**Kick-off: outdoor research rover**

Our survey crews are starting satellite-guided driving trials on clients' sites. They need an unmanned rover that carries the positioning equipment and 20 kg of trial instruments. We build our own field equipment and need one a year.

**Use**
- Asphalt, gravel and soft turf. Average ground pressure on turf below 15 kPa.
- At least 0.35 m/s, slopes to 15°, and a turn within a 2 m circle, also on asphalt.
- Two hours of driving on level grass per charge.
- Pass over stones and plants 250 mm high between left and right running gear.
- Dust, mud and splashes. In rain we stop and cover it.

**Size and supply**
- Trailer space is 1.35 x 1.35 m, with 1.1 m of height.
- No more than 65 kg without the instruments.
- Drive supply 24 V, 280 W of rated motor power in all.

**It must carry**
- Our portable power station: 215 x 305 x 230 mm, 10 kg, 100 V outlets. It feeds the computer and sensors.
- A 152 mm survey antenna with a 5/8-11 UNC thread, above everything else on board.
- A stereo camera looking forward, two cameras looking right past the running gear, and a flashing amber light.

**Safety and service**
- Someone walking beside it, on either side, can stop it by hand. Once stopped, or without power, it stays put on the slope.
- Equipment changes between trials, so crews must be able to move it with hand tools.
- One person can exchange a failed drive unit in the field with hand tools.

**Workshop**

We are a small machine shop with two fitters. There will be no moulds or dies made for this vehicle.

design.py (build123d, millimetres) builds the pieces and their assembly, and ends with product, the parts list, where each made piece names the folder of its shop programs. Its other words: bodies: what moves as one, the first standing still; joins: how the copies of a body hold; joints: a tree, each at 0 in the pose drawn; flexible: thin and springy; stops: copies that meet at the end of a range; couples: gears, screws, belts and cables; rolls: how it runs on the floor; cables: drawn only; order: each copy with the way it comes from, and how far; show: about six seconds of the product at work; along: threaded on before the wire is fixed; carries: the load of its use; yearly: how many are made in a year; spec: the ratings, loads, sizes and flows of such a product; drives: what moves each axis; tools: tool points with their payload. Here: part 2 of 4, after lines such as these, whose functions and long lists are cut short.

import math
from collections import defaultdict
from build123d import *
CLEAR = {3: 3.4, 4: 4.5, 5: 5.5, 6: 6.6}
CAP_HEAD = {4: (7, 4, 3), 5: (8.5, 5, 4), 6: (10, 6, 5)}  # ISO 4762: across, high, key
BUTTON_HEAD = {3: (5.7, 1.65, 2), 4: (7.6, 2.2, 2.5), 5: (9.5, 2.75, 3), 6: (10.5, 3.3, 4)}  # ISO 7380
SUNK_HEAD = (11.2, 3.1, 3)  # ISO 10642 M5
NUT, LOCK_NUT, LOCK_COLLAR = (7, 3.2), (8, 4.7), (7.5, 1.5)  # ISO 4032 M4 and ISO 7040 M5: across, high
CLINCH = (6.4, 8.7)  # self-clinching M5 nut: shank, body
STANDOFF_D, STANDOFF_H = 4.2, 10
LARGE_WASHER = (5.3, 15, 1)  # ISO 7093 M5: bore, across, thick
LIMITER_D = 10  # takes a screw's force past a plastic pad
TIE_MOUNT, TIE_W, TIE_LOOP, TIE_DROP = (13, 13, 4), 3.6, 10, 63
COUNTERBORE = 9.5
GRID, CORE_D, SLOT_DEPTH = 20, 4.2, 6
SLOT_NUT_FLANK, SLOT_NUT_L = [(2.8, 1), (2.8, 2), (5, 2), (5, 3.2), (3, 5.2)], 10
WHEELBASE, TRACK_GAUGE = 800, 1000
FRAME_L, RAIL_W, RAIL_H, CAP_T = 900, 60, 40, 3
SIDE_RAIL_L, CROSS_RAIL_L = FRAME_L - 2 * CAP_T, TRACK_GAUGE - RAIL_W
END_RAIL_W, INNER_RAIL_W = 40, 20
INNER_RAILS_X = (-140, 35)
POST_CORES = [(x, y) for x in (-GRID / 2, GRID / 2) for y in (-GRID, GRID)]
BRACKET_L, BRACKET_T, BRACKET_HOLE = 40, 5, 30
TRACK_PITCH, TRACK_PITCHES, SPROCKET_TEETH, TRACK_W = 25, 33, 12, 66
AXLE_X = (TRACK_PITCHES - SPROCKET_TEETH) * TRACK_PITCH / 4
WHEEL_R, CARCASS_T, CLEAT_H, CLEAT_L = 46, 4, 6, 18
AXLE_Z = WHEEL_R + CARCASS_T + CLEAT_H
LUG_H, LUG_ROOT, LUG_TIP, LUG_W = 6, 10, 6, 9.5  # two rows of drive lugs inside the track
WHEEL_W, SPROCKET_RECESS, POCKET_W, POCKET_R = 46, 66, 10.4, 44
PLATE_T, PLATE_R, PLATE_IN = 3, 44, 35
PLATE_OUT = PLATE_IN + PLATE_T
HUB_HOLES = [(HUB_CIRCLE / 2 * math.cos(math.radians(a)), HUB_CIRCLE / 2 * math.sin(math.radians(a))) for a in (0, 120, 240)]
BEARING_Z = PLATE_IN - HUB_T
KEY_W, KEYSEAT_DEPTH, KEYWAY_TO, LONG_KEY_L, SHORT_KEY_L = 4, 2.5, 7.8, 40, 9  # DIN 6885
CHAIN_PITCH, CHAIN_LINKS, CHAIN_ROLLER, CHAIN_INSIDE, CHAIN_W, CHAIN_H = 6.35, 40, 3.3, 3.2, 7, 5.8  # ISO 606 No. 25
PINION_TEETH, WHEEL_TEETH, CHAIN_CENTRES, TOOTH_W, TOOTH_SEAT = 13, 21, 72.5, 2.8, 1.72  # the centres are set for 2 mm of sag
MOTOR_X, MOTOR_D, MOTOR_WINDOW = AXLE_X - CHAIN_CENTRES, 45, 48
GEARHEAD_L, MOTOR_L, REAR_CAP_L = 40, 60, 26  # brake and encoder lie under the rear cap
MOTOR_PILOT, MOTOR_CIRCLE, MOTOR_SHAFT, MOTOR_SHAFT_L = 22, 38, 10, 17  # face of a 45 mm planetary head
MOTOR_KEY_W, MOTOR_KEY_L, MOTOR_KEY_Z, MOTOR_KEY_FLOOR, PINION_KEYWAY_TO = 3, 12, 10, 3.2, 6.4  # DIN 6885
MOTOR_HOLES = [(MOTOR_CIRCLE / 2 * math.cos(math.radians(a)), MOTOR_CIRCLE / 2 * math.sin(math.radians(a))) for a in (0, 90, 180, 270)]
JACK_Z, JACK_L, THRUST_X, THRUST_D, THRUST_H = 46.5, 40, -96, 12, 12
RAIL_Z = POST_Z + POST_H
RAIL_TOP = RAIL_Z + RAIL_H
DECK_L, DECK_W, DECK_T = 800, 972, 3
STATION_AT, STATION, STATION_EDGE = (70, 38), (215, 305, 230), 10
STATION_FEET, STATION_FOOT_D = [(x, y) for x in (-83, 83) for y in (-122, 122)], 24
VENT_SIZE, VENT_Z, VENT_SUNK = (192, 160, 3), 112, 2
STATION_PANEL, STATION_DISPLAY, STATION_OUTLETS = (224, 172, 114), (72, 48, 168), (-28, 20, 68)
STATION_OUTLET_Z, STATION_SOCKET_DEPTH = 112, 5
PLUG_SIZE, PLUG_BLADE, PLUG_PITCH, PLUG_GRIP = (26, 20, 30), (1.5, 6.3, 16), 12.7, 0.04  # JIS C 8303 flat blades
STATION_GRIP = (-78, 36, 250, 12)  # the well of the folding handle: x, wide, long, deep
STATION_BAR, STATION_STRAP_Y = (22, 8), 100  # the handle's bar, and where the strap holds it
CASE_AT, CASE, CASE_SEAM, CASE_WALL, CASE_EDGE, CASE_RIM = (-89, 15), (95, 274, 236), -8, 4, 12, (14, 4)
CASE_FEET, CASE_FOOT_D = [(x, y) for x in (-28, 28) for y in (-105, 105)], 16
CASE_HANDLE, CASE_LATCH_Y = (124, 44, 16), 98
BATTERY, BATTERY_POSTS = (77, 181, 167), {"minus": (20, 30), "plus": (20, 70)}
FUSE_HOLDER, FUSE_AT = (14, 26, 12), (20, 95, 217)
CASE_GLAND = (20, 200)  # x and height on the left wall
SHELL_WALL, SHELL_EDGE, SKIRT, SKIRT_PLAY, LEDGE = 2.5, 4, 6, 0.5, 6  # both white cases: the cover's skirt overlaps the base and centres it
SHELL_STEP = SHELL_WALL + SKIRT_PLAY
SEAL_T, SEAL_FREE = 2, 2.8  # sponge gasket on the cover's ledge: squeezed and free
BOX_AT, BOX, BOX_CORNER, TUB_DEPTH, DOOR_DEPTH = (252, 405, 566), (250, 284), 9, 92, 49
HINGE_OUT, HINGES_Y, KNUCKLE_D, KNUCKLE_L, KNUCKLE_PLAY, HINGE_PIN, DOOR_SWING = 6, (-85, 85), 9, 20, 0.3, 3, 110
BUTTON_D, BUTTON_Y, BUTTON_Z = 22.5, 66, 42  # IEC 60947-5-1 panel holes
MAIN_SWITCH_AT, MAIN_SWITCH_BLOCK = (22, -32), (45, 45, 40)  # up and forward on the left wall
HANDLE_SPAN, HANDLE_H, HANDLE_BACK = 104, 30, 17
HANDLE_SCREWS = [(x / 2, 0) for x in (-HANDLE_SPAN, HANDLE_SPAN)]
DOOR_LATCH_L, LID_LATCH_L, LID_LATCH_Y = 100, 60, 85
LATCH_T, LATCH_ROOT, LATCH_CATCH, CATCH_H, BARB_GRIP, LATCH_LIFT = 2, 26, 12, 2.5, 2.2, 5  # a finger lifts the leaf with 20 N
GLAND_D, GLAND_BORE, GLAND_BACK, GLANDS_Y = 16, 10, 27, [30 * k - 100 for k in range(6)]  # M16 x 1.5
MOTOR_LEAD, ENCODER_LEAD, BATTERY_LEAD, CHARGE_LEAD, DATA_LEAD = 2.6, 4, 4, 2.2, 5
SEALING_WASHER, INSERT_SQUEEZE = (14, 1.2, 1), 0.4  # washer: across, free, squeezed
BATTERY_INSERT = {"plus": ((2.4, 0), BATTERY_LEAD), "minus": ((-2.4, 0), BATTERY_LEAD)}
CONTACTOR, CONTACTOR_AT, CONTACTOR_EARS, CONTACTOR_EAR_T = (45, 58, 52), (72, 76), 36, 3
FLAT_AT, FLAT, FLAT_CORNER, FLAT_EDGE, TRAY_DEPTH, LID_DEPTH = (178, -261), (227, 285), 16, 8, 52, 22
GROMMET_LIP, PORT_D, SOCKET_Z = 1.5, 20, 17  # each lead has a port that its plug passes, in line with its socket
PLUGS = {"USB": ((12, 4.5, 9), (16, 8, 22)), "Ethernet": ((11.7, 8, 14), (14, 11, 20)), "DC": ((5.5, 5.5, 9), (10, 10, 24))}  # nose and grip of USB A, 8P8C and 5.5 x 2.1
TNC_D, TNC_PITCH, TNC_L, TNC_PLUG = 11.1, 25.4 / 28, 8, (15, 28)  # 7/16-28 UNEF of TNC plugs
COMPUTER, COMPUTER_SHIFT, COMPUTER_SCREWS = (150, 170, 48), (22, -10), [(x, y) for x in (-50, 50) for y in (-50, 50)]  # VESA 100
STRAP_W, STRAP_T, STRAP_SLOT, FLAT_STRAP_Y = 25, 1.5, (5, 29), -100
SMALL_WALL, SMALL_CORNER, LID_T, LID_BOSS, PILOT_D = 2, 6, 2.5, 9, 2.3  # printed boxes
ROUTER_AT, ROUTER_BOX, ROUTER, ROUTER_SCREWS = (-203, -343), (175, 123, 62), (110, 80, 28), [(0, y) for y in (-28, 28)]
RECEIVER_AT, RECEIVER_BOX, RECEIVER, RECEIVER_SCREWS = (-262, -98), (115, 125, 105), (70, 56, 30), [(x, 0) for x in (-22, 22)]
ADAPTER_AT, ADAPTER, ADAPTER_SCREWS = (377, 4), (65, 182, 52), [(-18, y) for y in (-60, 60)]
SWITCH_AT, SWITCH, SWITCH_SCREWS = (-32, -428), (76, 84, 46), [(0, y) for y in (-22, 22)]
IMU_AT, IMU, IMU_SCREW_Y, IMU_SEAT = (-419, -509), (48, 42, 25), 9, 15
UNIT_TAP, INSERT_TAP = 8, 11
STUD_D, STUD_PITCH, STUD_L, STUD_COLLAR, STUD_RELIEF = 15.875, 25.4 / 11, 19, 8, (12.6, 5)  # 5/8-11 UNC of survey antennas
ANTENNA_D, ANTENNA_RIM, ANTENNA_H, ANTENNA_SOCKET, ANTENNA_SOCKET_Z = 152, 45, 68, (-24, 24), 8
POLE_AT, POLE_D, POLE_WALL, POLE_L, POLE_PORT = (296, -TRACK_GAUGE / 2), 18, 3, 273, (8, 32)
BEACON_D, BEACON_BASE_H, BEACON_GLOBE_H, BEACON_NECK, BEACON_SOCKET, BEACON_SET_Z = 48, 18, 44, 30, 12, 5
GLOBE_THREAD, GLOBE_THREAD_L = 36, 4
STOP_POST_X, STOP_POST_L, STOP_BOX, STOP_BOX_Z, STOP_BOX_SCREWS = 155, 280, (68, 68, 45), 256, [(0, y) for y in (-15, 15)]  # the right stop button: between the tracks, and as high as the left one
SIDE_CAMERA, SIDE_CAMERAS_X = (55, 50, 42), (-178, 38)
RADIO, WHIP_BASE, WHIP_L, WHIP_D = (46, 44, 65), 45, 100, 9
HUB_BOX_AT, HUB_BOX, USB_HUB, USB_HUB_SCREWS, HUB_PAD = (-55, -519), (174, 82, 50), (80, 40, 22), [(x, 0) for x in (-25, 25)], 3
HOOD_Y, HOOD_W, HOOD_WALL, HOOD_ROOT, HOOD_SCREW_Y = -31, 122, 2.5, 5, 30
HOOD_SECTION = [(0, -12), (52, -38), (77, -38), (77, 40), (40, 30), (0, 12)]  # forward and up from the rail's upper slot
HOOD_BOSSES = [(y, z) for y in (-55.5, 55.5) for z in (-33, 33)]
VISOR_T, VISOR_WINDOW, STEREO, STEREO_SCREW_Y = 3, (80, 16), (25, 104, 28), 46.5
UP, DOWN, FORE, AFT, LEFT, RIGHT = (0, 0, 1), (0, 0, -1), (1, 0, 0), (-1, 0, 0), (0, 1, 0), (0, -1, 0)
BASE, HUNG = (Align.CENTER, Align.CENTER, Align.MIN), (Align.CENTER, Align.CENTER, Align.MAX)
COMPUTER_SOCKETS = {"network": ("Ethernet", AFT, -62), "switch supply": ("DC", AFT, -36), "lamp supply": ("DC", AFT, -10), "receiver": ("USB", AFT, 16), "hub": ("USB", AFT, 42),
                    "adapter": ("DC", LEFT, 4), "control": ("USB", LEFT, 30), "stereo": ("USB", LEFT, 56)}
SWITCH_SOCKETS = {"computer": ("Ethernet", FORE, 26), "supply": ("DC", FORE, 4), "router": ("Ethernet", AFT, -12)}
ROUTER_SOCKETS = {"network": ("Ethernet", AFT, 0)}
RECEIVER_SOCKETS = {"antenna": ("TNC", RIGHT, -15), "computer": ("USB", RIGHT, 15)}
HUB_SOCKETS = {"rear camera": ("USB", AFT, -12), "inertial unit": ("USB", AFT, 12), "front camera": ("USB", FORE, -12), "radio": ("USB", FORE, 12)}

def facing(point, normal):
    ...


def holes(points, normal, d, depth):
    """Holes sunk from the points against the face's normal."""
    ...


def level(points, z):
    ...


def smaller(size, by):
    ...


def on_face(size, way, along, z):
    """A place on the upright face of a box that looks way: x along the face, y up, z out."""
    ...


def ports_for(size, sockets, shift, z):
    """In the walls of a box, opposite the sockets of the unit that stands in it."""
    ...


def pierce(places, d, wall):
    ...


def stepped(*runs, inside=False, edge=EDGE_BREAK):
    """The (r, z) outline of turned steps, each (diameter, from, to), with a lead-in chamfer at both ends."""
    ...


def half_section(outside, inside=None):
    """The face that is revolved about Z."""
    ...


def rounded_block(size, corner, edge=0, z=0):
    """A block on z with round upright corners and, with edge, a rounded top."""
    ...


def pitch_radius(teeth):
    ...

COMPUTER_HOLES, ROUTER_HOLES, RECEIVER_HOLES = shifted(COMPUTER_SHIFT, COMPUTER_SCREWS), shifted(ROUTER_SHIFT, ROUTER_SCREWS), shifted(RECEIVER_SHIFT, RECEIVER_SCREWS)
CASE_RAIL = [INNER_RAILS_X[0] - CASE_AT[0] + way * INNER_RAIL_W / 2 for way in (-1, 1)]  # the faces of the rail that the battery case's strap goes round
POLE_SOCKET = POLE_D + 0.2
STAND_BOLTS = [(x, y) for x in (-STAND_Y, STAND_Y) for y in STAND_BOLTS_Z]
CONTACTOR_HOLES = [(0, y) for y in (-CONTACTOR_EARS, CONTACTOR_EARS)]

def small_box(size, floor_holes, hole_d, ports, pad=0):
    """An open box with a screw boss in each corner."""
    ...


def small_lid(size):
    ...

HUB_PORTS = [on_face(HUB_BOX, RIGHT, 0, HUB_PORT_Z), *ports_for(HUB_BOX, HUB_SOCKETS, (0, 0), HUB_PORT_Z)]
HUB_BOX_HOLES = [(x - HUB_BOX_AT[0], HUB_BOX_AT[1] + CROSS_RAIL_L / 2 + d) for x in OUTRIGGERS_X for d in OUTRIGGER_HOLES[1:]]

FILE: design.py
def make_hub_box():
    return small_box(HUB_BOX, HUB_BOX_HOLES, LIMITER_D + 0.3, HUB_PORTS, HUB_PAD)


def make_hub_lid():
    with BuildPart() as lid:
        add(small_lid(HUB_BOX))
        holes(level(USB_HUB_SCREWS, LID_T), UP, CLEAR[4], LID_T)
    return lid.part


HOOD_L = HOOD_SECTION[2][0]
HOOD_PORT = (34, 0)  # in the left cheek


def make_camera_hood():
    with BuildPart() as hood:
        with BuildSketch(Plane.XZ) as section:
            Polygon(*HOOD_SECTION, align=None)
        extrude(amount=HOOD_W / 2, both=True)
        offset(amount=-HOOD_WALL, openings=hood.faces().sort_by(Axis.X)[-1], kind=Kind.INTERSECTION)
        with Locations((0, 0, 0)):
            Box(HOOD_ROOT, HOOD_W - HOOD_WALL, 2 * HOOD_SECTION[-1][1] - 1, align=(Align.MIN, Align.CENTER, Align.CENTER))
        with Locations(*[facing((HOOD_L, y, z), FORE) for y, z in HOOD_BOSSES]):
            Cylinder(LID_BOSS / 2 - 0.5, 12, align=HUNG)
        holes([(HOOD_L, y, z) for y, z in HOOD_BOSSES], FORE, PILOT_D, 10)
        holes([(HOOD_ROOT, y, 0) for y in (-HOOD_SCREW_Y, HOOD_SCREW_Y)], FORE, CLEAR[5], HOOD_ROOT)
        holes([(HOOD_PORT[0], HOOD_W / 2, HOOD_PORT[1])], LEFT, PORT_D, HOOD_WALL)
    return hood.part


def visor_blank():
    low, high = HOOD_SECTION[2][1], HOOD_SECTION[3][1]
    with BuildSketch() as blank:
        with Locations((0, (low + high) / 2)):
            RectangleRounded(HOOD_W, high - low, 2)
        SlotOverall(*VISOR_WINDOW, mode=Mode.SUBTRACT)
        with Locations(*HOOD_BOSSES, (-STEREO_SCREW_Y, 0), (STEREO_SCREW_Y, 0)):
            Circle(CLEAR[3] / 2, mode=Mode.SUBTRACT)
    return blank.sketch


def make_camera_plate():
    with BuildPart() as plate:
        extrude(visor_blank(), VISOR_T)
    return plate.part


# ================================================================ bought: fasteners
def key_socket(across, top, depth):
    with BuildSketch(Plane.XY.offset(top)) as socket:
        RegularPolygon(across / 2, 6, major_radius=False)
    extrude(socket.sketch, -depth, mode=Mode.SUBTRACT)


def shank(size, length):
    return [(size / 2 - 0.1 * size, -length), (size / 2, 0.1 * size - length)]


def make_cap_screw(size, length):
    across, high, key = CAP_HEAD[size]
    with BuildPart() as screw:
        revolve(half_section([*shank(size, length), (size / 2, 0), (across / 2, 0), (across / 2, 0.9 * high), (across / 2 - 0.1 * high, high)]), Axis.Z)
        key_socket(key, high, 0.55 * high)
    return screw.part


def make_button_screw(size, length):
    across, high, key = BUTTON_HEAD[size]
    with BuildPart() as screw:
        revolve(half_section([*shank(size, length), (size / 2, 0), (across / 2, 0), (across / 2, 0.15 * high), (0.4 * across, 0.6 * high), (0.22 * across, high)]), Axis.Z)
        key_socket(key, high, 0.6 * high)
    return screw.part


def make_sunk_screw(size, length):
    across, high, key = SUNK_HEAD
    with BuildPart() as screw:
        revolve(half_section([*shank(size, length), (size / 2, -high), (across / 2, 0)]), Axis.Z)
        key_socket(key, 0, 0.7 * high)
    return screw.part


def make_set_screw(size, length):
    with BuildPart() as screw:
        revolve(half_section([*shank(size, length), (size / 2, 0)]), Axis.Z)
        key_socket(size / 2, 0, size / 2)
    return screw.part


def make_tapping_screw(size, length):
    with BuildPart() as screw:
        revolve(half_section([(0.3, -length), (size / 2, 2.3 - length), (size / 2, 0), (2.75, 0), (2.75, 1.4), (1.8, 2.4)]), Axis.Z)
        with Locations((0, 0, 2.4)):
            Box(3, 0.7, 2.4, mode=Mode.SUBTRACT)
            Box(0.7, 3, 2.4, mode=Mode.SUBTRACT)
    return screw.part


def hex_nut(across, high, bore):
    with BuildPart() as nut:
        with BuildSketch():
            RegularPolygon(across / 2, 6, major_radius=False)
            Circle(bore / 2, mode=Mode.SUBTRACT)
        extrude(amount=high)
    return nut.part


def make_nut():
    return hex_nut(*NUT, 4)


def make_lock_nut():
    with BuildPart() as nut:
        add(hex_nut(*LOCK_NUT, 5))
        with Locations((0, 0, LOCK_NUT[1])):
            Cylinder(LOCK_COLLAR[0] / 2, LOCK_COLLAR[1], align=BASE)
        Hole(2.5)
    return nut.part


def make_slot_nut():
    """Its origin lies in the profile's face, and x runs along the slot. The spring ball in its back is left out"""
    with BuildPart() as nut:
        with BuildSketch(Plane.YZ):
            Polygon(*[(-u, -d) for u, d in SLOT_NUT_FLANK], *[(u, -d) for u, d in SLOT_NUT_FLANK[::-1]], align=None)
        extrude(amount=SLOT_NUT_L / 2, both=True)
        Hole(2.5)
    return nut.part


def make_clinch_nut():
    with BuildPart() as nut:
        Cylinder(CLINCH[1] / 2, 2, align=BASE)
        Cylinder(CLINCH[0] / 2, 0.9, align=HUNG)
        Hole(2.5)
    return nut.part


def make_standoff():
    with BuildPart() as standoff:
        Cylinder(STANDOFF_D / 2, STANDOFF_H, align=BASE)
        Hole(1.5)
    return standoff.part


def make_corner_bracket():
    with BuildPart() as bracket:
        with BuildSketch():
            Polygon((0, 0), (BRACKET_L, 0), (BRACKET_L, BRACKET_T), (BRACKET_T, BRACKET_L), (0, BRACKET_L), align=None)
        extrude(amount=GRID / 2, both=True)
        with Locations((BRACKET_T, BRACKET_T)):
            Box(BRACKET_L, BRACKET_L, GRID - 5, align=(Align.MIN, Align.MIN, Align.CENTER), mode=Mode.SUBTRACT)
        holes([(BRACKET_HOLE, BRACKET_T, 0)], LEFT, CLEAR[5], BRACKET_T)
        holes([(BRACKET_T, BRACKET_HOLE, 0)], FORE, CLEAR[5], BRACKET_T)
    return bracket.part


def make_rail_cap():
    with BuildPart() as cap:
        add(rounded_block((RAIL_H, RAIL_W, CAP_T), 2, 1))
        with Locations(*POST_CORES):
            Cylinder(CORE_D / 2 + 0.02, 6, align=HUNG)
    return cap.part


def make_gland():
    with BuildPart() as gland:
        revolve(half_section([(GLAND_D / 2, -8), (GLAND_D / 2, 3.5), (7.6, 3.5), (7.6, 5.5), (10.6, 5.5), (10.6, 19), (7.6, 25)]), Axis.Z)
        add(hex_nut(19, 3.5, GLAND_BORE))
        Hole(GLAND_BORE / 2)
    return gland.part


def make_gland_nut():
    return hex_nut(19, 3.5, GLAND_D)


def make_gland_insert(leads):
    """Drawn free: the gland's cap squeezes it onto each lead."""
    with BuildPart() as insert:
        with BuildSketch(Plane.XY.offset(13)):
            Circle(GLAND_BORE / 2 + INSERT_SQUEEZE)
            for at, d in leads.values():
                with Locations(at):
                    Circle(d / 2, mode=Mode.SUBTRACT)
        extrude(amount=11)
    return insert.part


def grommet(hole, wall, bore, inner_lip=GROMMET_LIP):
    """z = 0 lies in the wall's outer face."""
    with BuildPart() as ring:
        outside = [(hole / 2 + inner_lip, -wall - GROMMET_LIP), (hole / 2 + inner_lip, -wall), (hole / 2, -wall), (hole / 2, 0), (hole / 2 + GROMMET_LIP, 0), (hole / 2 + GROMMET_LIP, GROMMET_LIP)]
        revolve(half_section(outside[0 if inner_lip else 2:]), Axis.Z)
        Hole(bore / 2)
    return ring.part


def make_large_grommet():
    return grommet(PORT_D, SMALL_WALL, DATA_LEAD)


def make_pole_bush():
    return grommet(POLE_PORT[0] + 0.3, POLE_WALL, 5, 0)


def make_pad_limiter():
    with BuildPart() as limiter:
        Cylinder(LIMITER_D / 2, HUB_PAD, align=BASE)
        Hole(CLEAR[5] / 2)
    return limiter.part


def make_large_washer():
    with BuildPart() as washer:
        Cylinder(LARGE_WASHER[1] / 2, LARGE_WASHER[2], align=BASE)
        Hole(LARGE_WASHER[0] / 2)
    return washer.part


def make_sealing_washer(size):
    """Drawn free."""
    with BuildPart() as washer:
        Cylinder(SEALING_WASHER[0] / 2, SEALING_WASHER[1], align=BASE)
        Hole(size / 2)
    return washer.part


def make_cable_tie():
    """Its mount sticks to a ceiling at z = 0, and the cable runs along x through the loop."""
    with BuildPart() as tie:
        with BuildSketch(Plane.YZ):
            with Locations((0, -TIE_DROP / 2 - 1)):
                SlotOverall(TIE_DROP, TIE_LOOP + 2, rotation=90)
                SlotOverall(TIE_DROP - 2, TIE_LOOP, rotation=90, mode=Mode.SUBTRACT)
        extrude(amount=TIE_W / 2, both=True)
        Box(*TIE_MOUNT, align=HUNG)
    return tie.part


# ================================================================ bought: drive
def make_inner_ring(bearing):
    with BuildPart() as ring:
        revolve(half_section([(bearing[3] / 2, 0), (bearing[3] / 2, bearing[2])], stepped((bearing[0], 0, bearing[2]), inside=True, edge=0.3)), Axis.Z)
    return ring.part


def make_outer_ring(bearing):
    with BuildPart() as ring:
        revolve(half_section(stepped((bearing[1], 0, bearing[2]), edge=0.3), [(bearing[3] / 2 + 0.1, 0), (bearing[3] / 2 + 0.1, bearing[2])]), Axis.Z)
    return ring.part


def round_ended_key(long, wide):
    with BuildPart(mode=Mode.PRIVATE) as key:
        with BuildSketch():
            SlotOverall(long, wide)
        extrude(amount=wide)
    return key.part


def make_long_key():
    return round_ended_key(LONG_KEY_L, KEY_W)


def make_motor_key():
    return round_ended_key(MOTOR_KEY_L, MOTOR_KEY_W)


def make_short_key():
    with BuildPart() as key:
        Box(SHORT_KEY_L, KEY_W, KEY_W, align=BASE)
    return key.part


def track_station(n):
    """The place of the nth pitch: its origin on the line of the axles, its x outward."""
    run, turn = n * TRACK_PITCH, 360 / (SPROCKET_TEETH * TRACK_PITCH)
    quarter, half = 90 / turn, TRACK_PITCHES * TRACK_PITCH / 2
    side, run = (1, run) if run <= half else (-1, 2 * half - run)
    straight = min(max(run - quarter, 0), 2 * AXLE_X)
    return Location((AXLE_X - straight, 0), side * (run - straight) * turn)


def make_track():
    stations = [track_station(n) for n in range(TRACK_PITCHES)]
    with BuildPart() as track:
        with BuildSketch():
            SlotCenterToCenter(2 * AXLE_X, 2 * (WHEEL_R + CARCASS_T))
            with Locations(*stations):
                Polygon((WHEEL_R, -CLEAT_L / 2 - 1.5), (AXLE_Z + 1, -CLEAT_L / 2), (AXLE_Z + 1, CLEAT_L / 2), (WHEEL_R, CLEAT_L / 2 + 1.5), align=None)
            SlotCenterToCenter(2 * AXLE_X, 2 * AXLE_Z, mode=Mode.INTERSECT)
            SlotCenterToCenter(2 * AXLE_X, 2 * WHEEL_R, mode=Mode.SUBTRACT)
        extrude(amount=TRACK_W / 2, both=True)
        with BuildSketch(Plane.XY.offset(-TRACK_W / 2), Plane.XY.offset(TRACK_W / 2 - LUG_W)):
            with Locations(*stations):
                Polygon((WHEEL_R - LUG_H, -LUG_TIP / 2), (WHEEL_R + 0.5, -LUG_ROOT / 2), (WHEEL_R + 0.5, LUG_ROOT / 2), (WHEEL_R - LUG_H, LUG_TIP / 2), align=None)
        extrude(amount=LUG_W)
    return track.part


def chain_pins():
    """Pin centres: on both pitch circles, and evenly along the two runs. The wheel is at the origin."""
    wheel = [Vector(pitch_radius(WHEEL_TEETH), 0).rotate(Axis.Z, 360 * k / WHEEL_TEETH) for k in range(WHEEL_TEETH // 4 + 2)]
    pinion = [Vector(-pitch_radius(PINION_TEETH), 0).rotate(Axis.Z, -360 * k / PINION_TEETH) - Vector(CHAIN_CENTRES, 0) for k in range(PINION_TEETH // 4 + 1)]
    links = CHAIN_LINKS // 2 + 2 - len(wheel) - len(pinion)
    upper = wheel + [wheel[-1] + (pinion[-1] - wheel[-1]) * (k / links) for k in range(1, links)] + pinion[::-1]
    return [(p.X, p.Y) for p in upper] + [(p.X, -p.Y) for p in upper[-2:0:-1]]


def make_chain():
    pins = chain_pins()
    with BuildPart() as chain:
        with BuildSketch(Plane.XY.offset(CHAIN_INSIDE / 2), Plane.XY.offset(-CHAIN_W / 2)):
            for grow, mode in ((CHAIN_H / 2, Mode.ADD), (-CHAIN_H / 2, Mode.SUBTRACT)):
                add(Face(Wire.make_polygon(pins).offset_2d(grow, Kind.INTERSECTION)), mode=mode)
        extrude(amount=(CHAIN_W - CHAIN_INSIDE) / 2, dir=UP)
        with Locations(*pins):
            Cylinder(CHAIN_ROLLER / 2, CHAIN_INSIDE)
    return chain.part


GEARMOTOR_L = GEARHEAD_L + MOTOR_L + REAR_CAP_L
MOTOR_KEY_PLACE = Location(Plane((MOTOR_KEY_FLOOR, 0, MOTOR_KEY_Z), x_dir=UP, z_dir=FORE))


def make_gearmotor():
    r = MOTOR_D / 2
    with BuildPart() as motor:
        revolve(half_section([(r - 6, -GEARMOTOR_L), (r - 4, 2 - GEARMOTOR_L), (r - 4, REAR_CAP_L - GEARMOTOR_L), (r - 0.5, REAR_CAP_L - GEARMOTOR_L), (r - 0.5, -GEARHEAD_L), (r, -GEARHEAD_L), (r, 0), (MOTOR_PILOT / 2, 0), (MOTOR_PILOT / 2, 2)]), Axis.Z)
        holes([(0, 0, 2)], UP, MOTOR_SHAFT + 0.06, 20)
        holes(level(MOTOR_HOLES, 0), UP, 4, UNIT_TAP)
    return motor.part


def make_gearmotor_shaft():
    with BuildPart() as shaft:
        revolve(half_section(stepped((MOTOR_SHAFT, -17.9, MOTOR_SHAFT_L))), Axis.Z)
        add(MOTOR_KEY_PLACE * make_motor_key(), mode=Mode.SUBTRACT)
    return shaft.part


# ================================================================ bought: supply
def vent_outline(grow=0):
    with BuildSketch() as outline:
        Rectangle(VENT_SIZE[0] + 2 * grow, VENT_SIZE[1] + 2 * grow)
        fillet(outline.vertices(), 24 + grow)
    return outline.sketch


def make_power_station():
    deep, wide, high = STATION
    with BuildPart() as station:
        add(rounded_block(STATION, 14, STATION_EDGE))
        with Locations(*STATION_FEET):
            Cylinder(STATION_FOOT_D / 2, DECK_T, align=HUNG)
        for side in (-1, 1):
            extrude(Plane((0, side * wide / 2, VENT_Z), x_dir=FORE, z_dir=(0, side, 0)) * vent_outline(), -VENT_SUNK, mode=Mode.SUBTRACT)
        with Locations((STATION_GRIP[0], 0, high)):
            Box(STATION_GRIP[1], STATION_GRIP[2], STATION_GRIP[3], align=HUNG, mode=Mode.SUBTRACT)
        front = Plane.YZ.offset(deep / 2)
        with BuildSketch(front):
            with Locations((0, STATION_PANEL[2])):
                RectangleRounded(*STATION_PANEL[:2], 12)
        extrude(amount=-2, mode=Mode.SUBTRACT)
        with BuildSketch(front):
            with Locations((0, STATION_DISPLAY[2])):
                Rectangle(*STATION_DISPLAY[:2])
            with Locations(*[(y, STATION_DISPLAY[2]) for y in (-80, 80)]):
                RectangleRounded(40, 42, 6)
            with Locations(*[(y, STATION_OUTLET_Z) for y in STATION_OUTLETS]):
                RectangleRounded(38, 38, 6)
            with GridLocations(1, 14, 1, 3), Locations((-80, STATION_OUTLET_Z)):
                Rectangle(14, 6)
        extrude(amount=-STATION_SOCKET_DEPTH, mode=Mode.SUBTRACT)
        with BuildSketch(front):
            with Locations(*[(y, STATION_OUTLET_Z) for y in STATION_OUTLETS]), GridLocations(PLUG_PITCH, 1, 2, 1):
                Rectangle(PLUG_BLADE[0] - PLUG_GRIP, PLUG_BLADE[1])
        extrude(amount=-STATION_SOCKET_DEPTH - PLUG_BLADE[2] - 2, mode=Mode.SUBTRACT)
    return station.part


def make_station_vent():
    with BuildPart() as vent:
        extrude(vent_outline(), VENT_SIZE[2] + VENT_SUNK)
        with BuildSketch(Plane.XY.offset(1)):
            with Locations(Rot(0, 0, 32)), GridLocations(1, 21, 1, 9):
                Rectangle(260, 10)
            RectangleRounded(VENT_SIZE[0] - 30, VENT_SIZE[1] - 26, 14, mode=Mode.INTERSECT)
        extrude(amount=VENT_SIZE[2] + VENT_SUNK, mode=Mode.SUBTRACT)
    return vent.part


def make_station_display():
    with BuildPart() as display:
        Box(*STATION_DISPLAY[:2], 3.5, align=BASE)
    return display.part


def make_station_handle():
    with BuildPart() as handle:
        add(rounded_block((STATION_BAR[0], *STATION_GRIP[2:]), 4, 3))
        Box(STATION_BAR[0], STATION_GRIP[2] - 20, STATION_GRIP[3] - STATION_BAR[1], align=BASE, mode=Mode.SUBTRACT)
    return handle.part


def make_mains_plug():
    with BuildPart() as plug:
        add(rounded_block(PLUG_SIZE, 6, 4))
        with GridLocations(PLUG_PITCH, 1, 2, 1):
            Box(*PLUG_BLADE, align=HUNG)
        holes([(0, 0, PLUG_SIZE[2])], UP, 7.2, PLUG_SIZE[2])
    return plug.part


def case_shell(side):
    """One half of the upright hard case, in front of or behind its seam."""
    deep, wide, high = CASE
    with BuildPart() as half:
        Box(*CASE, align=BASE)
        fillet(half.edges(), CASE_EDGE)
        with BuildSketch(Plane.YZ.offset(CASE_SEAM)):
            with Locations((0, (high + CASE_RIM[1]) / 2)):
                RectangleRounded(wide + 2 * CASE_RIM[1], high + CASE_RIM[1], 14)
        extrude(amount=CASE_RIM[0] / 2, both=True)
        with Locations(*CASE_FEET):
            Cylinder(CASE_FOOT_D / 2, 2 * DECK_T)
        with Locations((0, 0, CASE_WALL)):
            add(rounded_block((deep - 2 * CASE_WALL, wide - 2 * CASE_WALL, high - 2 * CASE_WALL - 4), 5), mode=Mode.SUBTRACT)
        split(bisect_by=Plane.YZ.offset(CASE_SEAM), keep=Keep.TOP if side > 0 else Keep.BOTTOM)
    return half.part


def make_battery_case():
    span, high, bar = CASE_HANDLE
    with BuildPart() as case:
        add(case_shell(1))
        with Locations(*[(bar / 2, side * (span - bar) / 2, CASE[2] - 1) for side in (-1, 1)]):
            add(rounded_block((bar + 2, bar, high + 1), 3, 2.5))
        with Locations(*[(0, side * CASE_LATCH_Y, CASE[2] + CASE_RIM[1]) for side in (-1, 1)]):
            add(rounded_block((56, 44, 7), 4, 2))
        holes([(CASE_GLAND[0], CASE[1] / 2, CASE_GLAND[1])], LEFT, GLAND_D + 0.5, CASE_WALL)
    return case.part


def make_battery_case_lid():
    return case_shell(-1)


def make_case_grip():
    span, _, bar = CASE_HANDLE
    with BuildPart() as grip:
        Box(bar + 2, span - 2 * bar, 13, align=HUNG)
        fillet(grip.edges().filter_by(Axis.Y), 4)
    return grip.part


def make_battery():
    with BuildPart() as battery:
        add(rounded_block(BATTERY, 4, 2))
        with Locations(*level(BATTERY_POSTS.values(), BATTERY[2])):
            Cylinder(6, 6, align=BASE)
    return battery.part


def case_foam(side):
    """The lining of one half of the case, plucked out for the battery and its leads."""
    deep, wide, high = CASE
    with BuildPart() as foam:
        add(rounded_block((deep - 2 * CASE_WALL, wide - 2 * CASE_WALL, high - 2 * CASE_WALL - 4), 5, z=CASE_WALL))
        with Locations((0, 0, CASE_WALL)):
            Box(*BATTERY, align=BASE, mode=Mode.SUBTRACT)
        with Locations((0, BATTERY_POSTS["minus"][1] - 15, CASE_WALL + BATTERY[2])):
            Box(BATTERY[0], wide, high, align=(Align.CENTER, Align.MIN, Align.MIN), mode=Mode.SUBTRACT)
        split(bisect_by=Plane.YZ.offset(CASE_SEAM), keep=Keep.TOP if side > 0 else Keep.BOTTOM)
    return foam.part


def make_case_foam():
    return case_foam(1)


def make_case_lid_foam():
    return case_foam(-1)


def make_charge_fuse():
    with BuildPart() as holder:
        Box(*FUSE_HOLDER)
        fillet(holder.edges().filter_by(Axis.Y), 3)
        holes([(0, FUSE_HOLDER[1] / 2, 0)], LEFT, 2.4, FUSE_HOLDER[1])
    return holder.part


def plug_outline(size, less=0):
    with BuildSketch() as outline:
        if size[0] == size[1]:
            Circle((size[0] - less) / 2)
        else:
            RectangleRounded(size[0] - less, size[1] - less, size[1] / 8)
    return outline.sketch


def make_lead_plug(kind):
    nose, grip = PLUGS[kind]
    with BuildPart() as plug:
        extrude(plug_outline(nose), -nose[2])
        extrude(plug_outline(grip), grip[2])
    return plug.part


def make_tnc_plug():
    with BuildPart() as plug:
        revolve(half_section([(TNC_PLUG[0] / 2, 0), (TNC_PLUG[0] / 2, 14), (5, 16), (4, TNC_PLUG[1])]), Axis.Z)
        holes([(0, 0, 0)], DOWN, TNC_D, TNC_L + 1)
    return plug.part


def unit(size, screws, corner=4, edge=2, sockets=None):
    """A cased unit that stands on z = 0, with M4 threads in its base."""
    with BuildPart() as case:
        add(rounded_block(size, corner, edge))
        holes(level(screws, 0), DOWN, 4, UNIT_TAP)
        for kind, way, along in (sockets or {}).values():
            place = on_face(size, way, along, SOCKET_Z)
            if kind == "TNC":
                with Locations(place):
                    Cylinder(TNC_D / 2, TNC_L, align=BASE)
            else:
                nose = PLUGS[kind][0]
                extrude(place * plug_outline(nose, PLUG_GRIP), -nose[2] - 1, mode=Mode.SUBTRACT)
    return case.part


def make_mains_adapter():
    return unit(ADAPTER, ADAPTER_SCREWS, 8, 5)


def make_contactor():
    wide, high, deep = CONTACTOR
    with BuildPart() as contactor:
        add(rounded_block((wide, high, deep - 14), 2))
        add(rounded_block((wide, high - 28, deep), 2, 1))
        add(rounded_block((16, 2 * CONTACTOR_EARS + 12, CONTACTOR_EAR_T), 4))
        holes(level(CONTACTOR_HOLES, CONTACTOR_EAR_T), UP, CLEAR[3], CONTACTOR_EAR_T)
    return contactor.part


BUTTON_BLOCK, BUTTON_NECK = (30, 38, 32), 14


def push_button(head):
    with BuildPart() as button:
        revolve(half_section([(11, -BUTTON_NECK), (11, 0), (14.5, 0), (14.5, 9), *head]), Axis.Z)
    return button.part


def make_stop_button():
    return push_button([(10, 9), (10, 15), (17, 15), (17, 22), (14, 26), (7, 28)])


def make_start_button():
    return push_button([(10, 9), (10, 14), (15, 14), (15, 20), (12, 24), (6, 25.5)])


def make_main_switch():
    with BuildPart() as switch:
        add(push_button([(20, 9), (20, 13)]))
        add(rounded_block((10, 38, 14), 3, 2, z=13))
    return switch.part


def make_contact_block(size=BUTTON_BLOCK):
    with BuildPart() as block:
        add(rounded_block(size, 3))
        holes([(0, 0, 0)], DOWN, 22, BUTTON_NECK)
    return block.part


def make_stop_box():
    """It stands on its back, with its contacts inside."""
    with BuildPart() as box:
        add(rounded_block(STOP_BOX, 6, 4))
        holes(level(STOP_BOX_SCREWS, 0), DOWN, 5, INSERT_TAP)
        holes([(0, 0, STOP_BOX[2])], UP, 22, BUTTON_NECK + 1)
    return box.part


def make_box_handle():
    with BuildPart() as handle:
        with BuildSketch(Plane.XZ):
            RectangleRounded(HANDLE_SPAN + 16, 2 * HANDLE_H, 12)
            RectangleRounded(HANDLE_SPAN - 16, 2 * HANDLE_H - 22, 6, mode=Mode.SUBTRACT)
            split(bisect_by=Plane.XZ, keep=Keep.BOTTOM)
        extrude(amount=9, both=True)
        holes(level(HANDLE_SCREWS, 0), DOWN, 4, UNIT_TAP)
    return handle.part


# ================================================================ bought: the two white cases, sold with the holes drilled. The base's rim lies on z = 0, the cover above it.
TUB, TRAY = smaller(BOX, SHELL_STEP), smaller(FLAT, SHELL_STEP)
# The control box's x points to the rover's left and its y up. The USB lead has the first hole in its bottom, the glands have the others.
TUB_USB, *TUB_GLANDS = (on_face(TUB, RIGHT, y, -GLAND_BACK) for y in GLANDS_Y)
TUB_HANDLE, TUB_SWITCH, TUB_LATCH = on_face(TUB, LEFT, 0, -HANDLE_BACK), on_face(TUB, FORE, *MAIN_SWITCH_AT), on_face(TUB, AFT, 0, 0)
HINGES = [Location(Plane((BOX[0] / 2 + HINGE_OUT, y, -SKIRT), x_dir=FORE, z_dir=LEFT)) for y in HINGES_Y]  # x out from the wall, y backward, z up
HINGE_L = 2 * (KNUCKLE_L + KNUCKLE_PLAY)
TRAY_PORTS = ports_for(TRAY, COMPUTER_SOCKETS, COMPUTER_SHIFT, SHELL_WALL + SOCKET_Z - TRAY_DEPTH)
TRAY_LATCHES = [on_face(TRAY, way, LID_LATCH_Y, 0) for way in (FORE, AFT)]
LEAF_Z = SHELL_STEP + CATCH_H + 0.5

def shell(size, high, corner, edge):
    """It stands on its open rim. The mould's draft is left out"""
    with BuildPart(mode=Mode.PRIVATE) as hollow:
        add(rounded_block((*size, high), corner, edge))
        add(rounded_block((*smaller(size, SHELL_WALL), high - SHELL_WALL), corner - SHELL_WALL, edge - SHELL_WALL), mode=Mode.SUBTRACT)
    return hollow.part


def band(size, corner, outer, inner, z):
    """The face between two distances inside a cover's outline."""
    with BuildSketch(Plane.XY.offset(z)) as face:
        RectangleRounded(*smaller(size, outer), corner - outer)
        RectangleRounded(*smaller(size, inner), max(corner - inner, 1), mode=Mode.SUBTRACT)
    return face.sketch


def case_cover(size, depth, corner, edge, latches, latch_l):
    """With a ledge for the gasket, and outside it a rib for each latch."""
    with BuildPart(mode=Mode.PRIVATE) as rib:
        with BuildSketch(Plane.YZ):
            Polygon((LATCH_CATCH - 4 - CATCH_H, SHELL_STEP), (LATCH_CATCH, SHELL_STEP), (LATCH_CATCH, SHELL_STEP + CATCH_H), (LATCH_CATCH - 4, SHELL_STEP + CATCH_H), align=None)
        extrude(amount=latch_l / 2, both=True)
    with BuildPart(mode=Mode.PRIVATE) as cover:
        add(Pos(0, 0, -SKIRT) * shell(size, depth + SKIRT, corner, edge))
        extrude(band(size, corner, SHELL_WALL / 2, SHELL_WALL + LEDGE, SEAL_T), SHELL_WALL)
        with Locations(*latches):
            add(rib.part)
    return cover.part


def make_case_seal(size, corner):
    """Drawn free: it sticks to the cover's ledge, and the base's rim squeezes it."""
    with BuildPart() as seal:
        extrude(band(size, corner, SHELL_WALL + 0.2, SHELL_WALL + LEDGE - 1, SEAL_T), -SEAL_FREE)
    return seal.part


def make_case_latch(long):
    """A leaf on the base's wall. Its barb's ramp runs out into a finger lip, and the gasket keeps the barb bearing on the cover's rib."""
    hook, tip, back = LATCH_CATCH + 0.05, SHELL_STEP + CATCH_H - BARB_GRIP, LEAF_Z + LATCH_T
    with BuildPart() as latch:
        with BuildSketch(Plane.YZ):
            Polygon((-LATCH_ROOT - 8, 0), (-LATCH_ROOT, 0), (-LATCH_ROOT, LEAF_Z), (hook, LEAF_Z), (hook, tip + 0.8), (hook + 1.2, tip), (hook + 6, LEAF_Z), (hook + 9, LEAF_Z + 3),
                    (hook + 9, back + 3), (hook + 5, back), (-LATCH_ROOT - 4, back), (-LATCH_ROOT - 8, LEAF_Z - 2), align=None)
        extrude(amount=long / 2, both=True)
    return latch.part


def make_control_tub():
    with BuildPart(mode=Mode.PRIVATE) as knuckles:
        with BuildSketch(Plane.XY.offset(-HINGE_L / 2), Plane.XY.offset(KNUCKLE_L / 2 + KNUCKLE_PLAY)):
            Circle(KNUCKLE_D / 2)
            Polygon((-HINGE_OUT - SHELL_STEP, 1), (0, 1), (0, KNUCKLE_D / 2), (-HINGE_OUT - SHELL_STEP, 14), align=None)
            with Locations(Rot(0, 0, DOOR_SWING)):
                Polygon((-HINGE_OUT, -10), (0, -10), (2, 0), (-HINGE_OUT, -2), align=None)  # the heel that stops the open door
            Circle(HINGE_PIN / 2, mode=Mode.SUBTRACT)
        extrude(amount=KNUCKLE_L / 2, dir=UP)
    with BuildPart() as tub:
        add(Rot(180, 0, 0) * shell(TUB, TUB_DEPTH, BOX_CORNER - SHELL_STEP, SHELL_EDGE))
        with Locations(*HINGES):
            add(knuckles.part)
        pierce(TUB_GLANDS, GLAND_D + 0.5, SHELL_WALL)
        pierce([TUB_USB], PORT_D, SHELL_WALL)
        pierce([TUB_SWITCH], BUTTON_D, SHELL_WALL)
        pierce([TUB_HANDLE * Pos(*at) for at in HANDLE_SCREWS], CLEAR[4], SHELL_WALL)
        holes(level(STAND_BOLTS, -TUB_DEPTH), DOWN, CLEAR[5], SHELL_WALL)
    return tub.part


def make_control_door():
    with BuildPart(mode=Mode.PRIVATE) as knuckle:
        with BuildSketch():
            Circle(KNUCKLE_D / 2)
            Polygon((-HINGE_OUT, 0), (-HINGE_OUT, -14), (0, -KNUCKLE_D / 2), (0, 0), align=None)
            Circle(HINGE_PIN / 2 + 0.05, mode=Mode.SUBTRACT)
        extrude(amount=KNUCKLE_L / 2, both=True)
    with BuildPart() as door:
        add(case_cover(BOX, DOOR_DEPTH, BOX_CORNER, SHELL_EDGE, [TUB_LATCH], DOOR_LATCH_L))
        with Locations(*HINGES):
            add(knuckle.part)
        holes([(x, BUTTON_Z, DOOR_DEPTH) for x in (-BUTTON_Y, BUTTON_Y)], UP, BUTTON_D, SHELL_WALL)
    return door.part


def make_hinge_pin():
    with BuildPart() as pin:
        revolve(half_section(stepped((HINGE_PIN, -HINGE_L / 2, HINGE_L / 2), (HINGE_PIN + 3, HINGE_L / 2, HINGE_L / 2 + 1.5))), Axis.Z)
    return pin.part


def make_computer_tray():
    with BuildPart() as tray:
        add(Rot(180, 0, 0) * shell(TRAY, TRAY_DEPTH, FLAT_CORNER - SHELL_STEP, SHELL_EDGE))
        pierce(TRAY_PORTS, PORT_D, SHELL_WALL)
        holes(level(COMPUTER_HOLES, -TRAY_DEPTH), DOWN, CLEAR[4], SHELL_WALL)
    return tray.part


def make_computer_lid():
    return case_cover(FLAT, LID_DEPTH, FLAT_CORNER, FLAT_EDGE, TRAY_LATCHES, LID_LATCH_L)


# ================================================================ bought: straps and in-line plugs
def strap_loop(points, edge, rounded):
    """The side view of a strap that is drawn tight round the points; the corners in rounded have the radius edge."""
    with BuildSketch(mode=Mode.PRIVATE) as inside:
        Polygon(*points, align=None)
        fillet([v for v in inside.vertices() if any(math.dist((v.X, v.Y), p) < 0.01 for p in rounded)], edge)
    with BuildSketch(Plane.XZ) as loop:
        add(inside.sketch)
        offset(amount=STRAP_T)
        add(inside.sketch, mode=Mode.SUBTRACT)
    return loop.sketch


def strap(wide, high, edge):
    """A loop over a case of that width and height, and under the deck."""
    shoulders = [(wide / 2, high), (-wide / 2, high)]
    with BuildPart() as loop:
        extrude(strap_loop([(-wide / 2, -DECK_T), (wide / 2, -DECK_T), *shoulders], edge, shoulders), STRAP_W / 2, both=True)
    return loop.part


def make_computer_strap():
    return strap(FLAT[0], TRAY_DEPTH + LID_DEPTH, FLAT_EDGE)


def make_router_strap():
    return strap(*ROUTER_BOX[1:], 1.5)


def make_case_strap():
    """Through the battery case's handle, and round the rail under the deck"""
    front, rear = ((way * CASE[0] / 2, CASE[2]) for way in (1, -1))
    rim = [(CASE_SEAM + way * CASE_RIM[0] / 2, CASE[2] + CASE_RIM[1]) for way in (1, -1)]
    with BuildPart() as loop:
        extrude(strap_loop([(CASE_RAIL[0], 0), *((x, -DECK_T - RAIL_H) for x in CASE_RAIL), (front[0], -DECK_T), front, *rim, rear], CASE_EDGE, [front, rear]), STRAP_W / 2, both=True)
    return loop.part


def make_station_strap():
    """Both ends are looped round the power station's handle; it runs down the rear face, and is folded across under the deck"""
    back, top, (bar_w, bar_h) = -STATION[0] / 2, STATION[2], STATION_BAR
    with BuildPart() as tie:
        with BuildSketch(*[Plane.XZ.offset(side * STATION_STRAP_Y) for side in (-1, 1)]):
            for grow, mode in ((STRAP_T, Mode.ADD), (0, Mode.SUBTRACT)):
                RectangleRounded(2 * (grow - back), 2 * (top + grow), STATION_EDGE + grow, mode=mode)
            Polygon((2 * back, -DECK_T - STRAP_T), (STATION_GRIP[0], -DECK_T - STRAP_T), (STATION_GRIP[0], 2 * top), (2 * back, 2 * top), align=None, mode=Mode.INTERSECT)
            with Locations((STATION_GRIP[0], top - bar_h / 2)):
                RectangleRounded(bar_w + 2 * STRAP_T, bar_h + 2 * STRAP_T, STRAP_T)
                Rectangle(bar_w, bar_h, mode=Mode.SUBTRACT)
        extrude(amount=STRAP_W / 2, both=True)
        with Locations((back + STRAP_W / 2, 0, -DECK_T)):
            Box(STRAP_W, 2 * STATION_STRAP_Y + STRAP_W, STRAP_T, align=HUNG)
    return tie.part


INLINE_PLUG_L = 40


def make_pod_plug():
    with BuildPart() as plug:
        revolve(half_section([(5.5, -INLINE_PLUG_L / 2), (8, -12), (8, -5), (9.5, -5), (9.5, 5), (8, 5), (8, 12), (5.5, INLINE_PLUG_L / 2)]), Axis.Z)
        Hole(3.6)
    return plug.part


def make_encoder_plug():
    with BuildPart() as plug:
        add(rounded_block((26, 20, 26), 4, 3, z=-13))
        Hole(2.5)
    return plug.part


def make_battery_plug():
    with BuildPart() as plug:
        add(rounded_block((16, 9, 32), 3, z=-16))
        with Locations(*[at for at, _ in BATTERY_INSERT.values()]):
            Hole(BATTERY_LEAD / 2)
    return plug.part


def make_charge_plug():
    with BuildPart() as plug:
        add(rounded_block((16, 30, 34), 4, 2, z=-34))
        holes([(0, 0, 0)], UP, 7.2, 20)
    return plug.part


# ================================================================ bought: computer, radios and sensors
def make_computer():
    with BuildPart() as computer:
        add(unit(COMPUTER, COMPUTER_SCREWS, sockets=COMPUTER_SOCKETS))
        with Locations((0, 0, COMPUTER[2])), GridLocations(12, 1, 11, 1):
            Box(7, COMPUTER[1], 8, align=HUNG, mode=Mode.SUBTRACT)
    return computer.part


def make_network_switch():
    with BuildPart() as switch:
        add(unit(SWITCH, SWITCH_SCREWS, sockets=SWITCH_SOCKETS))
        with Locations((0, 0, SWITCH[2])), GridLocations(1, 12, 1, 6):
            Box(SWITCH[0], 7, 10, align=HUNG, mode=Mode.SUBTRACT)
    return switch.part


def make_mobile_router():
    return unit(ROUTER, ROUTER_SCREWS, sockets=ROUTER_SOCKETS)


def make_satellite_receiver():
    return unit(RECEIVER, RECEIVER_SCREWS, sockets=RECEIVER_SOCKETS)


def make_usb_hub():
    return unit(USB_HUB, USB_HUB_SCREWS, sockets=HUB_SOCKETS)


def make_inertial_unit():
    with BuildPart() as imu:
        add(rounded_block(IMU, 3, 1.5))
        holes([(0, IMU_SCREW_Y, IMU[2])], UP, CLEAR[5], IMU[2])
        holes([(0, IMU_SCREW_Y, IMU[2])], UP, COUNTERBORE, IMU[2] - IMU_SEAT)
    return imu.part


def make_side_camera():
    with BuildPart() as camera:
        Box(*SIDE_CAMERA, align=HUNG)
        fillet(camera.edges().filter_by(Axis.Y), 8)
        holes([(0, -SIDE_CAMERA[1] / 2, -SIDE_CAMERA[2] / 2)], RIGHT, 24, 4)
        holes([(0, GRID / 2 - SIDE_CAMERA[1] / 2, 0)], UP, 5, INSERT_TAP)
    return camera.part


def make_stereo_camera():
    with BuildPart() as camera:
        with BuildSketch():
            SlotOverall(*STEREO[1:])
        extrude(amount=-STEREO[0])
        with Locations(*[(x, 0) for x in (-31, -12, 12, 31)]):
            Cylinder(5.5, 2, align=BASE)
        holes([(x, 0, 0) for x in (-STEREO_SCREW_Y, STEREO_SCREW_Y)], UP, 3, UNIT_TAP)
    return camera.part


def make_radio():
    with BuildPart() as radio:
        add(rounded_block(RADIO, 4, 2))
        with Locations((0, 0, RADIO[2])):
            Cylinder(6, WHIP_BASE, align=BASE)
        holes([(0, 0, 0)], DOWN, 5, INSERT_TAP)
    return radio.part


def make_whip():
    with BuildPart() as whip:
        Cone(WHIP_D / 2 + 0.5, WHIP_D / 2 - 0.5, WHIP_L, align=BASE)
        fillet(whip.edges().sort_by(Axis.Z)[-1], 3)
    return whip.part


def make_antenna_base():
    with BuildPart() as base:
        with BuildSketch(Plane.XZ):
            with BuildLine():
                Polyline((ANTENNA_D / 2, ANTENNA_RIM - 4), (ANTENNA_D / 2, ANTENNA_RIM), (0, ANTENNA_RIM), (0, 0), (17, 0), (18, 8))
                ThreePointArc((18, 8), (42, 31), (ANTENNA_D / 2, ANTENNA_RIM - 4))
            make_face()
        revolve(axis=Axis.Z)
        with Locations((*ANTENNA_SOCKET, ANTENNA_SOCKET_Z)):
            Cylinder(TNC_D / 2, 26, align=BASE)  # TNC socket
        holes([(0, 0, 0)], DOWN, STUD_D, STUD_L + 3)
    return base.part


def make_antenna_dome():
    with BuildPart() as dome:
        with BuildSketch(Plane.XZ):
            Ellipse(ANTENNA_D / 2, ANTENNA_H - ANTENNA_RIM)
            Rectangle(ANTENNA_D, ANTENNA_H, align=Align.MIN, mode=Mode.INTERSECT)
        revolve(axis=Axis.Z)
    return dome.part


def make_beacon_base():
    with BuildPart() as base:
        revolve(half_section([(BEACON_NECK / 2, 0), (BEACON_NECK / 2, 9), (BEACON_D / 2 - 2, 11), (BEACON_D / 2 - 2, BEACON_BASE_H)]), Axis.Z)
        holes([(0, 0, 0)], DOWN, POLE_SOCKET, BEACON_SOCKET)
        holes([(0, 0, BEACON_BASE_H)], UP, GLOBE_THREAD, GLOBE_THREAD_L + 0.5)
        holes([(-BEACON_NECK / 2, 0, BEACON_SET_Z)], AFT, 4, BEACON_NECK / 2)
    return base.part


def make_beacon_globe():
    with BuildPart() as globe:
        Cylinder(BEACON_D / 2, BEACON_GLOBE_H, align=BASE)
        fillet(globe.edges().sort_by(Axis.Z)[-1], 6)
        Cylinder(GLOBE_THREAD / 2, GLOBE_THREAD_L, align=HUNG)
    return globe.part


# ================================================================ where each copy stands, and the order in which it goes in
WORLD = Location()
PLACES, BODIES, LEAD_ENDS = defaultdict(list), defaultdict(list), {}
ORDER, JOINS, JOINTS, COUPLES, DRIVES, WHEELS = [], [], [], [], [], []


def spot(frame, point):
    return (frame * Pos(*point)).position


def heading(frame, way):
    return [round(v, 5) for v in spot(frame, way) - frame.position]


def copy_of(piece, place, body=None):
    PLACES[piece].append(place)
    name = f"{piece}-{len(PLACES[piece])}"
    if body:
        BODIES[body].append(name)
    return name


def step(steps, names, way=None, travel=40):
    steps.append({"put": names, "from": list(way), "travel": travel} if way else {"put": names})


def put(steps, piece, place, way=None, travel=40, body=None):
    name = copy_of(piece, place, body)
    step(steps, [name], way, travel)
    return name


def wind(steps, piece, place):
    name = copy_of(piece, place)
    steps.append({"put": [name], "in_place": "wound"})
    return name


def fit(steps, piece, frame, points, normal, travel=45, body=None):
    """Screws, nuts and the like, each on its point and looking along normal, which is also the way they come from."""
    names = [copy_of(piece, frame * facing(p, normal), body) for p in points]
    step(steps, names, heading(frame, normal), travel)
    return names


def bring(steps, title, group, way=None, travel=60):
    """What is built aside, and then put in as one."""
    steps.append({"group": title, "steps": group})
    step(steps, ["@" + title], way, travel)


def join(first, others, how):
    JOINS.extend([first, other, how] for other in others)


def grommets(steps, wall, frame, ports):
    for place in (frame * port for port in ports):
        join(wall, [put(steps, "Large grommet", place, heading(place, UP), 8)], "snap")


def plug_in(steps, piece, frame, size, sockets):
    """A plug in each socket of a unit."""
    for name, (kind, way, along) in sockets.items():
        place = frame * on_face(size, way, along, SOCKET_Z)
        plug = put(steps, f"{kind} plug", place, heading(place, UP), 16)
        LEAD_ENDS[piece, name] = place, TNC_PLUG[1] if kind == "TNC" else PLUGS[kind][1][2]
        if kind != "TNC":
            join(f"{piece}-1", [plug], "press")


class Profile:
    """A slotted profile with the nuts that are slid into it before it goes in."""

    def __init__(self, piece, place, along, length):
        self.steps, self.nuts, self.along = [], [], along
        self.name = put(self.steps, piece, place)
        step(self.steps, self.nuts, along, length + SLOT_NUT_L)

    def screw(self, steps, piece, points, normal, grip):
        """Screws that clamp a thickness of grip to the face at the points."""
        self.nuts += [copy_of("Slot nut", Location(Plane(p, x_dir=self.along, z_dir=normal))) for p in points]
        return fit(steps, piece, WORLD, [Vector(p) + Vector(normal) * grip for p in points], normal)


def corner_bracket(corner, first, first_way, second, second_way):
    """Each leg runs along its profile, from the inside corner."""
    corner, a, b = Vector(corner), Vector(first_way), Vector(second_way)
    put(ORDER, "Corner bracket", Location(Plane(corner, x_dir=a, z_dir=a.cross(b))), tuple(a + b), 20)
    first.screw(ORDER, "Button screw M5x10", [corner + a * BRACKET_HOLE], second_way, BRACKET_T)
    second.screw(ORDER, "Button screw M5x10", [corner + b * BRACKET_HOLE], first_way, BRACKET_T)


# ---------------------------------------------------------------- frame
RAIL_MID, LOWER_SLOT, UPPER_SLOT = RAIL_Z + RAIL_H / 2, RAIL_Z + GRID / 2, RAIL_TOP - GRID / 2
SIDE_RAILS = {side: Profile("Side rail", Pos(0, side * TRACK_GAUGE / 2, RAIL_MID), FORE, SIDE_RAIL_L) for side in (-1, 1)}
END_RAILS = {end: Profile("End rail", Pos(end * WHEELBASE / 2, 0, RAIL_MID) * Rot(0, 0, 90), LEFT, CROSS_RAIL_L) for end in (1, -1)}
INNER_RAILS = {x: Profile("Inner rail", Pos(x, 0, RAIL_MID) * Rot(0, 0, 90), LEFT, CROSS_RAIL_L) for x in INNER_RAILS_X}
bring(ORDER, "right rail", SIDE_RAILS[-1].steps)
for number, cross in enumerate([*END_RAILS.values(), *INNER_RAILS.values()], 1):
    bring(ORDER, f"cross rail {number}", cross.steps, LEFT)
bring(ORDER, "left rail", SIDE_RAILS[1].steps, LEFT)
for side, rail in SIDE_RAILS.items():
    for end, cross in END_RAILS.items():
        corner_bracket((end * (WHEELBASE - END_RAIL_W) / 2, side * CROSS_RAIL_L / 2, LOWER_SLOT), rail, (-end, 0, 0), cross, (0, -side, 0))
    for x, cross in INNER_RAILS.items():
        for way in (-1, 1):
            corner_bracket((x + way * INNER_RAIL_W / 2, side * CROSS_RAIL_L / 2, LOWER_SLOT), rail, (way, 0, 0), cross, (0, -side, 0))


# ---------------------------------------------------------------- pods
def bearing(steps, size, frame, z, way, on_shaft, in_housing):
    """Both rings of a bearing whose lower face lies at z. on_shaft, in_housing: the bodies that they turn with."""
    rings = [copy_of(f"Bearing {size} inner ring", frame * Pos(0, 0, z), on_shaft), copy_of(f"Bearing {size} outer ring", frame * Pos(0, 0, z), in_housing)]
    step(steps, rings, heading(frame, way), 50)
    return rings


def hinge(name, frame):
    JOINTS.append({"name": name, "type": "hinge", "on": "frame", "moves": name, "at": list(frame.position), "axis": list(LEFT)})


def drum(steps, name, frame, piece, axle_piece, sleeve_piece, size, width):
    """An idler or roller: a drum on two bearings and a fixed axle, with the sleeve at its outer end."""
    group = []
    wheel = put(group, piece, frame, body=name)
    lower = bearing(group, size, frame, -WHEEL_W / 2, DOWN, None, name)
    axle = put(group, axle_piece, frame, heading(frame, UP), 90)
    upper = bearing(group, size, frame, WHEEL_W / 2 - width, UP, None, name)
    fit(group, sleeve_piece, frame, [(0, 0, WHEEL_W / 2)], UP)
    join(axle, [lower[0], upper[0]], "press")
    join(wheel, [lower[1], upper[1]], "press")
    bring(steps, name, group, heading(frame, DOWN), 100)
    hinge(name, frame)
    return wheel


def plate_fittings(steps, title, face, drive):
    """The bearing hub and the thrust post of one side plate. face: the pod's frame, turned so that z looks out through that plate."""
    group, axis = [], face * Pos(AXLE_X, 0)
    hub = put(group, "Bearing hub", axis * Pos(0, 0, PLATE_IN))
    inner, outer = bearing(group, 6001, axis, BEARING_Z, DOWN, drive, None)
    join(hub, [outer], "press")
    bring(steps, title, group, heading(face, DOWN), 20)
    fit(steps, "Button screw M4x10", axis, level(HUB_HOLES, PLATE_OUT), UP)
    fit(steps, "Thrust post", face, [(THRUST_X, 0, PLATE_OUT)], UP)
    fit(steps, "Button screw M4x10", face, [(THRUST_X, 0, PLATE_IN)], DOWN)
    return inner


def pod_frames(end, side):
    """The pod's frame with y up, then turned so that z looks outward, and inward."""
    upright = Pos(end * WHEELBASE / 2, side * TRACK_GAUGE / 2, AXLE_Z) * Rot(90, 0, 0)
    flipped = upright * Rot(180, 0, 0)
    return (upright, upright, flipped) if side < 0 else (upright, flipped, upright)
